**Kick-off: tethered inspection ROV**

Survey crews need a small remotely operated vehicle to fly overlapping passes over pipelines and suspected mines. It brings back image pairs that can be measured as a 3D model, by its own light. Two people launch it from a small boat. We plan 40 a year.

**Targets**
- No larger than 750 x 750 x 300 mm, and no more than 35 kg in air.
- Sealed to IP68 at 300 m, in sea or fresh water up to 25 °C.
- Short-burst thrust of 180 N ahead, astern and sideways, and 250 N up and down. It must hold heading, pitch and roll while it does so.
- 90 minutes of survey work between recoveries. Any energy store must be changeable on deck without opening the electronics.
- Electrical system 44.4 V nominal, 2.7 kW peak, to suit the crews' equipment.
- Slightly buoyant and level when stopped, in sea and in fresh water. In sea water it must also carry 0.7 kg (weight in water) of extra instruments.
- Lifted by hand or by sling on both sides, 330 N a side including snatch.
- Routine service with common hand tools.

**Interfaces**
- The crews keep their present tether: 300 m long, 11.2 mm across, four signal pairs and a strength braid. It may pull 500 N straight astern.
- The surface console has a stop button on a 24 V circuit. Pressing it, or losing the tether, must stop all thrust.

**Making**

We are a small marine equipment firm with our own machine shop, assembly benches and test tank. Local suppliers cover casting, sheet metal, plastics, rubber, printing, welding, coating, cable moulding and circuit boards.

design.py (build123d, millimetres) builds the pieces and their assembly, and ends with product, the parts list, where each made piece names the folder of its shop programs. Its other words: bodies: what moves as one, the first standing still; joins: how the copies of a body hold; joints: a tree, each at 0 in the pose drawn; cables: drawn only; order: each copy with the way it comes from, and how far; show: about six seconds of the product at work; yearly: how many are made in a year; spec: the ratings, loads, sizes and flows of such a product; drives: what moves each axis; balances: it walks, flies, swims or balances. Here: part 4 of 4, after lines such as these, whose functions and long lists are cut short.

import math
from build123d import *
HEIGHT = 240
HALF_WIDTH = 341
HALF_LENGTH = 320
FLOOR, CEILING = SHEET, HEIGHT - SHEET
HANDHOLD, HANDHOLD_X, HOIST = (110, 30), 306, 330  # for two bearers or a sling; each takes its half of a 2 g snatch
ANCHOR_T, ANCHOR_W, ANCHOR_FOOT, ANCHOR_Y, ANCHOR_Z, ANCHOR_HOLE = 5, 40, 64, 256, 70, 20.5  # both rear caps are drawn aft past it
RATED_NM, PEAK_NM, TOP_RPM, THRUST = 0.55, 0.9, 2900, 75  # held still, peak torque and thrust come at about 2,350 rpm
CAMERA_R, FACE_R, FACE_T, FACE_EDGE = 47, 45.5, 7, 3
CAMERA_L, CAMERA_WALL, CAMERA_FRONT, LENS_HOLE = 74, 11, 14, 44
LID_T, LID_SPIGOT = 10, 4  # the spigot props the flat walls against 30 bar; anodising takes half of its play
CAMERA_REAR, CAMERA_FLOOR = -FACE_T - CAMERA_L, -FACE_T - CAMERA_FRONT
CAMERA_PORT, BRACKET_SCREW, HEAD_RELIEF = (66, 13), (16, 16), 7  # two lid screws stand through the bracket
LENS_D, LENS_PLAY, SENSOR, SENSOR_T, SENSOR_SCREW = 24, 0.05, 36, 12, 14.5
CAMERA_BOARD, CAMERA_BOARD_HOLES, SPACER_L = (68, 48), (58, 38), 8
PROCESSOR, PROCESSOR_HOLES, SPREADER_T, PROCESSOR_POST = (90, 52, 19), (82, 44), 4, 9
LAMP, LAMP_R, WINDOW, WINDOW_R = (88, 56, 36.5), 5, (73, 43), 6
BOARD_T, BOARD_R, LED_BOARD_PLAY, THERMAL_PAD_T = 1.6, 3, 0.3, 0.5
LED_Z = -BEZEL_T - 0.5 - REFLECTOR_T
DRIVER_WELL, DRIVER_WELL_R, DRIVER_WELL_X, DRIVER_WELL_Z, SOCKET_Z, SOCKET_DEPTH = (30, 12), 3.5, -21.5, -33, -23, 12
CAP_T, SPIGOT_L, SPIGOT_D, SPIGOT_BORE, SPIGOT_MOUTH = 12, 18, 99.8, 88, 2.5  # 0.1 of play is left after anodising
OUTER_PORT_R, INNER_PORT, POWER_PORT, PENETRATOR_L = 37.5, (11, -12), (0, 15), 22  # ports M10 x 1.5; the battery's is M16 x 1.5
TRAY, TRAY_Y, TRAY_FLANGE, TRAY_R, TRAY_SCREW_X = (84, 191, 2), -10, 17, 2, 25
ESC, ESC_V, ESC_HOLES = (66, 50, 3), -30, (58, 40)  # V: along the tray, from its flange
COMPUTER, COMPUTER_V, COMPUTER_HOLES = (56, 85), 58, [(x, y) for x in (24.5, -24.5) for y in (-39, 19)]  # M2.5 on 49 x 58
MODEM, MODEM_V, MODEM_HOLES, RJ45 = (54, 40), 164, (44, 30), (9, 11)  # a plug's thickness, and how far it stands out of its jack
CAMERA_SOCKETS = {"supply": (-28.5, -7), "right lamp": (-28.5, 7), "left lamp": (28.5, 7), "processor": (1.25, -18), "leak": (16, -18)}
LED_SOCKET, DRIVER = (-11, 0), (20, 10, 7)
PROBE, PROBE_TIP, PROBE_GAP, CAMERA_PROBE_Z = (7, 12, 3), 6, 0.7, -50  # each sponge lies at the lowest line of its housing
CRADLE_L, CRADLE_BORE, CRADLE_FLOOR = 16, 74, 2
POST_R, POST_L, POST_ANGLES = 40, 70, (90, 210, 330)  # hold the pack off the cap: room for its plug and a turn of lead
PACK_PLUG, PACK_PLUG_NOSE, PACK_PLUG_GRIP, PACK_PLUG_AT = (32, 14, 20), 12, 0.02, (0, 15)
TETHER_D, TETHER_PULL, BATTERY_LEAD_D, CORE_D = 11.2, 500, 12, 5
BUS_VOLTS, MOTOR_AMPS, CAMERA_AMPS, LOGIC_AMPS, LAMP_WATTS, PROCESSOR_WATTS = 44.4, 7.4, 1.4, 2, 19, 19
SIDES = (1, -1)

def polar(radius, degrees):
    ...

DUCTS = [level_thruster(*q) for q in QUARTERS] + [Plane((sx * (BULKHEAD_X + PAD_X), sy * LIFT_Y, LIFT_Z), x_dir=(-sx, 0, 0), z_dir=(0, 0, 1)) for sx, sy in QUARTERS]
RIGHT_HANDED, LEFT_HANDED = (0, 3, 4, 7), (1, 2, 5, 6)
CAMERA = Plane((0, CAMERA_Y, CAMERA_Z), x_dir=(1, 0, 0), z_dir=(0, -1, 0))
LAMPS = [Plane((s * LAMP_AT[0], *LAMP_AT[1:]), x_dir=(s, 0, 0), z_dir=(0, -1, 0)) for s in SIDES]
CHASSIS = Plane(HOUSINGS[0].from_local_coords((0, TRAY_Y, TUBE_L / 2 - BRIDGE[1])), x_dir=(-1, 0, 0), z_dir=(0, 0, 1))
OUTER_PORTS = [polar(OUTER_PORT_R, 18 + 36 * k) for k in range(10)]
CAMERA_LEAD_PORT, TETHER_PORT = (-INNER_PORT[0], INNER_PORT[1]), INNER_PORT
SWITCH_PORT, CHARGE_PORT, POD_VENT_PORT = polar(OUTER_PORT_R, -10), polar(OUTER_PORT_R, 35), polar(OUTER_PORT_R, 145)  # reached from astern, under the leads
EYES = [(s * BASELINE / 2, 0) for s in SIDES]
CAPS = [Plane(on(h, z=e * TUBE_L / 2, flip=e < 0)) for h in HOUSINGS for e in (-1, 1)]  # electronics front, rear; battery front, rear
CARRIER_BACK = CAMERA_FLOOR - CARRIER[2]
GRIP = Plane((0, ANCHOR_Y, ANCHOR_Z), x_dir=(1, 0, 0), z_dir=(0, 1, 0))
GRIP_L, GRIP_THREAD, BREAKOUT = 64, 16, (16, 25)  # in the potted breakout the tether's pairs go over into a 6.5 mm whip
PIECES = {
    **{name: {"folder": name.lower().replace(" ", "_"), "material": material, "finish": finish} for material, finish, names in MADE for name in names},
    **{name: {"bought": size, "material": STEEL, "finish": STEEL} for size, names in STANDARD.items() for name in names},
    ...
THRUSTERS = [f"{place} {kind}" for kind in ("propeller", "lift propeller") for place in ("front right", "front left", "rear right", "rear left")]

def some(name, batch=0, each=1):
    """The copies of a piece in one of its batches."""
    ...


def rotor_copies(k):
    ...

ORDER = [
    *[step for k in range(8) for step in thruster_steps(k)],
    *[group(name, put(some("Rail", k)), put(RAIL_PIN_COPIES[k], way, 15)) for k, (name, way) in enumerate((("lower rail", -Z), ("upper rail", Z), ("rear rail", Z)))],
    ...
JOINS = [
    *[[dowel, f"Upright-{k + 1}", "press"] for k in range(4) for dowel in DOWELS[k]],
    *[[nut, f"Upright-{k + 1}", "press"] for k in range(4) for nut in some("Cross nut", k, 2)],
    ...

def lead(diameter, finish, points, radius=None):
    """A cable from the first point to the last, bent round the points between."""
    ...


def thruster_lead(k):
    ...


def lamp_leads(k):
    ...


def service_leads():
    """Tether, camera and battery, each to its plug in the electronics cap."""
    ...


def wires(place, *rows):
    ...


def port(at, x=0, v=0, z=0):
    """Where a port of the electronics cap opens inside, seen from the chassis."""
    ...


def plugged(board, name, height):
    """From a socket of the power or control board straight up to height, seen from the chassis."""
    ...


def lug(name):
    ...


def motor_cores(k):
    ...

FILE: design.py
def power_wires():
    """10 mm2 from the battery's socket and 4 mm2 to each speed controller, on ring lugs."""
    face, block = ESC_V + ESC[1] / 2, ESC_V + ESC[1] / 2 - 3  # the speed controllers' supply terminals
    return wires(
        CHASSIS,
        *[(CORE_D, colour, port(POWER_PORT, s * 3), port(POWER_PORT, s * 3, 7), (s * 3.5, -64, 43), (lug(name)[0], -3, 43), lug(name)) for s, colour, name in ((-1, "red", "battery +"), (1, "black", "battery -"))],
        *[(4, colour, lug(name), (x, face + 7, 24), (x, face, 24)) for x, colour, name in ((-3, "red", "upper +"), (-12, "black", "upper -"))],
        (4, "black", lug("lower -"), (39, block, 23.5), (39, block, -11), (15, block, -11)),
        (4, "red", lug("lower +"), (39, block - 7, 29), (39, block - 7, -15.5), (15, block, -15.5)),
    )


def chassis_wires():
    side, jack, inlet = TRAY[0] / 2 + 3, COMPUTER_V + 42, MODEM_V - 17  # the gap beside the tray; the faces of both Ethernet jacks
    probe = port((0, PROBE[2] - SPIGOT_BORE / 2), v=SPIGOT_L - PROBE[1] / 2)
    return wires(
        CHASSIS,
        *[(3, "grey", port(at, z=-1.5), port(at, v=5, z=-1.5), (4 * s, -62, -25), (4 * s, 120, -31), (4 * s, MODEM_V, -31), (4 * s, MODEM_V, -19.6)) for s, at in ((-1, CAMERA_LEAD_PORT), (1, TETHER_PORT))],
        (2, "red", port(CAMERA_LEAD_PORT, 2, z=2), port(CAMERA_LEAD_PORT, 2, 8, 2), (0, -61, -20.5), (0, -35, -20.5), (30, 10, -21), (side, 50, -4), (side, 60, 24), *plugged("power", "camera", 24)[::-1]),
        (2, "yellow", port(TETHER_PORT, 3, z=1), port(TETHER_PORT, 3, 4, 1), (9, -64, -25), (8, -40, -30), (-12, 0, -32), (-34, 70, -20), (-side, 96, -4), (-side, 104, 24), *plugged("power", "stop", 24)[::-1]),
        (2.5, "white", *plugged("power", "control", 24), *plugged("control", "power", 24)[::-1]),
        (2, "white", *plugged("control", "upper", 44), (-20, ESC_V, 46), (-20, ESC_V, 28)),
        (2, "white", *plugged("control", "lower", 24), (side, 132, 24), (side, 128, -5), (25, 110, -27), (20, ESC_V, -27), (20, ESC_V, -8)),
        (2, "white", *plugged("control", "computer", 24), (side, 168, 24), (side, 164, -5), (30, 150, -24), (14, 125, -29), (14, jack - 8, -29), (14, jack - 8, -20.6)),
        (2, "red", *plugged("power", "5 V", 24), (side, 78, 24), (side, 78, -5), (36, 72, -17), (22, 64, -17), (22, 64, -7.6)),
        (2, "white", port(OUTER_PORTS[2]), port(OUTER_PORTS[2], v=15), (0, -50, 51), (-12, 10, 51), *plugged("control", "depth", 49)[::-1]),
        (1.5, "white", port(POWER_PORT, z=5), port(POWER_PORT, v=3, z=5), (3, -70, 51), (5, 20, 51), *plugged("control", "pod leak", 47)[::-1]),
        (1.5, "white", probe, probe + Vector(0, 9, 4), (0, -60, -35), (0, 150, -35), (-30, 161, -24), (-side, 166, -3), (-side, 166, 28), *plugged("control", "leak", 28)[::-1]),
        *[(RJ45[0], "grey", (x, v, -14), (x, v + s * RJ45[1], -14)) for x, v, s in ((-12, jack, 1), (-8, inlet, -1))],  # the patch lead's plugs
        (3, "grey", (-12, jack + RJ45[1], -14), (-12, jack + RJ45[1] + 5, -14), (-8, inlet - RJ45[1] - 5, -14), (-8, inlet - RJ45[1], -14)),
        (2, "red", (8, jack, -14), (8, inlet, -14)),
    )


def camera_wires():
    board, carrier, (x, y) = CARRIER_BACK - SPACER_L - BOARD_T, CAMERA_REAR + LID_SPIGOT + PROCESSOR_POST + BOARD_T, CAMERA_PORT
    lid, level = CAMERA_REAR + LID_SPIGOT, CAMERA_REAR + LID_SPIGOT + PROCESSOR[2] + 4
    sockets = {name: (-u, v) for name, (u, v) in CAMERA_SOCKETS.items()}  # the board faces aft
    probe = CAMERA_WALL - CAMERA_R + PROBE[2]
    return wires(
        CAMERA,
        *[(2.5, "red", (*at, lid), (*at, level), (*sockets[name], level), (*sockets[name], board)) for name, at in (("supply", (x + 1.5, -y)), ("right lamp", (x, y)), ("left lamp", (-x, y)))],
        (3, "grey", (x - 1.5, -y, lid), (x - 1.5, -y, carrier + 4), (35, -y, carrier + 4)),
        (2.5, "red", (*sockets["processor"], board), (*sockets["processor"], carrier)),
        (1.5, "white", (0, probe, CAMERA_PROBE_Z), (*sockets["leak"], CAMERA_PROBE_Z), (*sockets["leak"], board)),
        *[(1, "orange", (u, 0, CARRIER_BACK - SENSOR_T), (u, 0, carrier + 5), (math.copysign(35, u), 0, carrier + 5)) for u, _ in EYES],
    )


def lamp_wires(lamp):
    socket, driver, top = 7.5 - LAMP[0] / 2, DRIVER_WELL_X + 2 - DRIVER[0] / 2, DRIVER_WELL_Z + DRIVER[2]
    mouth_x, level = LED_SOCKET[0] - 5, LED_Z - BOARD_T - 1.5  # the board's plug lies flat
    feed = [(1.2, colour, (socket, y, SOCKET_Z - 1), (driver, y, top - 1)) for y, colour in ((1.5, "red"), (-1.5, "black"), (0, "white"))]  # white dims
    string = [(0.8, colour, (mouth_x, s * 0.5, level), (driver, s * 0.5, level), (driver, s * 4.5, top + 1.2), (mouth_x, s * 4.5, top + 1.2), (mouth_x + 2, s * 4.5, top))
              for s, colour in zip(SIDES, ("red", "black"))]
    return wires(lamp, *feed, *string)

def pod_wires():
    """From the battery cap to the pack's plug, each with a turn of slack: the cap comes out far enough to unplug it."""
    back, y = PACK_PLUG[2] - POST_L - CRADLE_FLOOR, POWER_PORT[1]
    half = [(28.5, y), (38, -1.5), (22, -29)]
    wide, narrow = [(-u, v) for u, v in half] + half[::-1], [(u, v - 7) for u, v in (polar(16, 60 * k) for k in range(1, 7))]

    def coil(start, turn, end, high, low):
        plan = [start, *turn, end]
        return [(*start, 0), *[(*p, high + (low - high) * k / (len(plan) - 1)) for k, p in enumerate(plan)], (*end, back)]

    probe = (0, PROBE[2] - SPIGOT_BORE / 2, PROBE[1] / 2 - SPIGOT_L)
    return wires(CAPS[3], *[(CORE_D, colour, *coil((x, y), wide, (x, y), -20 - x, -32 - x)) for x, colour in ((-3, "red"), (3, "black"))],
                 (2.5, "red", *coil(CHARGE_PORT, narrow, (12, 10), -9, -38)), (2, "white", *coil(SWITCH_PORT, narrow, (-12, 10), -13, -43)),
                 (1.5, "white", probe, (0, -32, probe[2]), (0, -20, -6), (0, y - 5, -6), (0, y - 5, 0)))


def flight(*legs):
    """The show's moves. A leg is its seconds and, for each propeller, the turns with which it pulls toward its nose."""
    angles, moves = [0] * len(THRUSTERS), []
    for seconds, turns in legs:
        angles = [angle + 360 * n * (1 if k in RIGHT_HANDED else -1) for k, (angle, n) in enumerate(zip(angles, turns))]
        moves.append({"move": dict(zip(THRUSTERS, angles)), "seconds": seconds, "steady": True})
    return moves


# Supply rails
#   44.4 V, 61 A peak: the 12S4P pack (80 A, own fuse, protection and thermistor; the main switch enables it), by its plug, the plugged lead between the caps and 10 mm2 cores
#     to the power board's screw terminals. 530 Wh, about two hours; the pack is changed from astern, or charged in place at 50.4 V and 6 A through the socket beside the switch.
#   44.4 V, 30 A to each speed controller: 40 A blade fuse, soft-starting MOSFET in the return, 4 mm2 cores on lugs. The control board reads the battery's current at a shunt,
#     and its voltage, and holds the pack to 60 A and 2.67 kW. Each controller drives four motors (15 A a channel, 7.4 A peak a motor) through plugged three-core leads: the upper one the front level pair and
#     one diagonal of the lift thrusters, the lower one the rest, so that either can bring the vehicle home. The motors have no encoders and no brakes.
#   44.4 V, 1.4 A on a fuse of its own, by the camera's lead to the camera board: 12 V, 1.6 A for processor, sensors and leak probe; a fused, dimmed feed to each lamp's 700 mA driver.
#   5 V, 2.1 A from the power board's converter, on a fuse of its own: computer, modem, control board. 3.3 V, 50 mA on that: inertial sensor, compass, depth sensor, and the
#     leak probes of both tubes (the pod's comes by the battery lead's signal poles).
# Stop: the surface feeds 24 V, 8 mA through its stop button and a pair of the tether to a relay's coil on the power board. Both MOSFETs conduct only while that relay is in
#   and the control board's watchdog is retriggered: the button, a cut, crushed or flooded pair, or a hung controller cuts all drives. Data goes by modem over a second pair.
# Each jacketed lead and each loom is one line, and the tether is cut off about a metre and a half out
CABLES = [
    lead(TETHER_D, "yellow rubber", [GRIP.from_local_coords((0, 0, GRIP_L)), (0, 470, ANCHOR_Z), (-480, 470, 45), (-552, 60, 72), (-420, -220, 141), (-425, -470, 257)], 150),
    *service_leads(),
    *[cable for k in range(8) for cable in (thruster_lead(k), motor_cores(k))],
    *[cable for k in range(2) for cable in (*lamp_leads(k), *lamp_wires(LAMPS[k]))],
    *pod_wires(), *power_wires(), *chassis_wires(), *camera_wires(),
]
product = {
    "name": "Tethered inspection ROV",
    "yearly": 40,
    "pieces": PIECES,
    "bodies": {"frame": ["Bottom centre plate-1"], **{name: rotor_copies(k) for k, name in enumerate(THRUSTERS)}},
    "joins": JOINS,
    "joints": [{"name": name, "type": "hinge", "on": "frame", "moves": name, "at": list(DUCTS[k].origin), "axis": list(DUCTS[k].z_dir)} for k, name in enumerate(THRUSTERS)],
    "drives": [{"joint": name, "by": some("Stator", k) + some("Magnet ring", k), "rated": RATED_NM, "peak": PEAK_NM, "speed": 6 * TOP_RPM, "brake": False} for k, name in enumerate(THRUSTERS)],
    "balances": True,  # it swims
    "cables": CABLES,
    "order": ORDER,
    "show": [
        {"light": True, "seconds": 0.5},
        *flight((1.5, (0, 0, 0, 0, -2, -2, -2, -2)),  # dive
                (2, (3, 3, -3, -3, -1, -1, -1, -1)),  # pass along the pipe, holding depth
                (1, (1.5, -1.5, -1.5, 1.5, -0.5, -0.5, -0.5, -0.5)),  # turn
                (1, (1.5, -1.5, 1.5, -1.5, -0.5, -0.5, -0.5, -0.5))),  # move sideways
    ],
    "spec": {
        "size": [2 * HALF_WIDTH, 2 * HALF_LENGTH, HEIGHT],
        "grams": 30000,
        "volts": BUS_VOLTS,
        "watts": round(BUS_VOLTS * (8 * MOTOR_AMPS + CAMERA_AMPS), -2),
        "ip": 68,
        "loads": [{"on": "Tether anchor-1", "newtons": TETHER_PULL, "way": [0, 1, 0], "at": list(GRIP.origin)},
                  *[{"on": f"Top side plate-{k + 1}", "newtons": HOIST, "way": [0, 0, 1], "at": [s * (HANDHOLD_X + HANDHOLD[1] / 2), 0, CEILING]} for k, s in enumerate(SIDES)],
                  *[{"on": f"Duct-{k + 1}", "newtons": THRUST, "way": list(DUCTS[k].z_dir)} for k in (0, 4)]],
    },
}
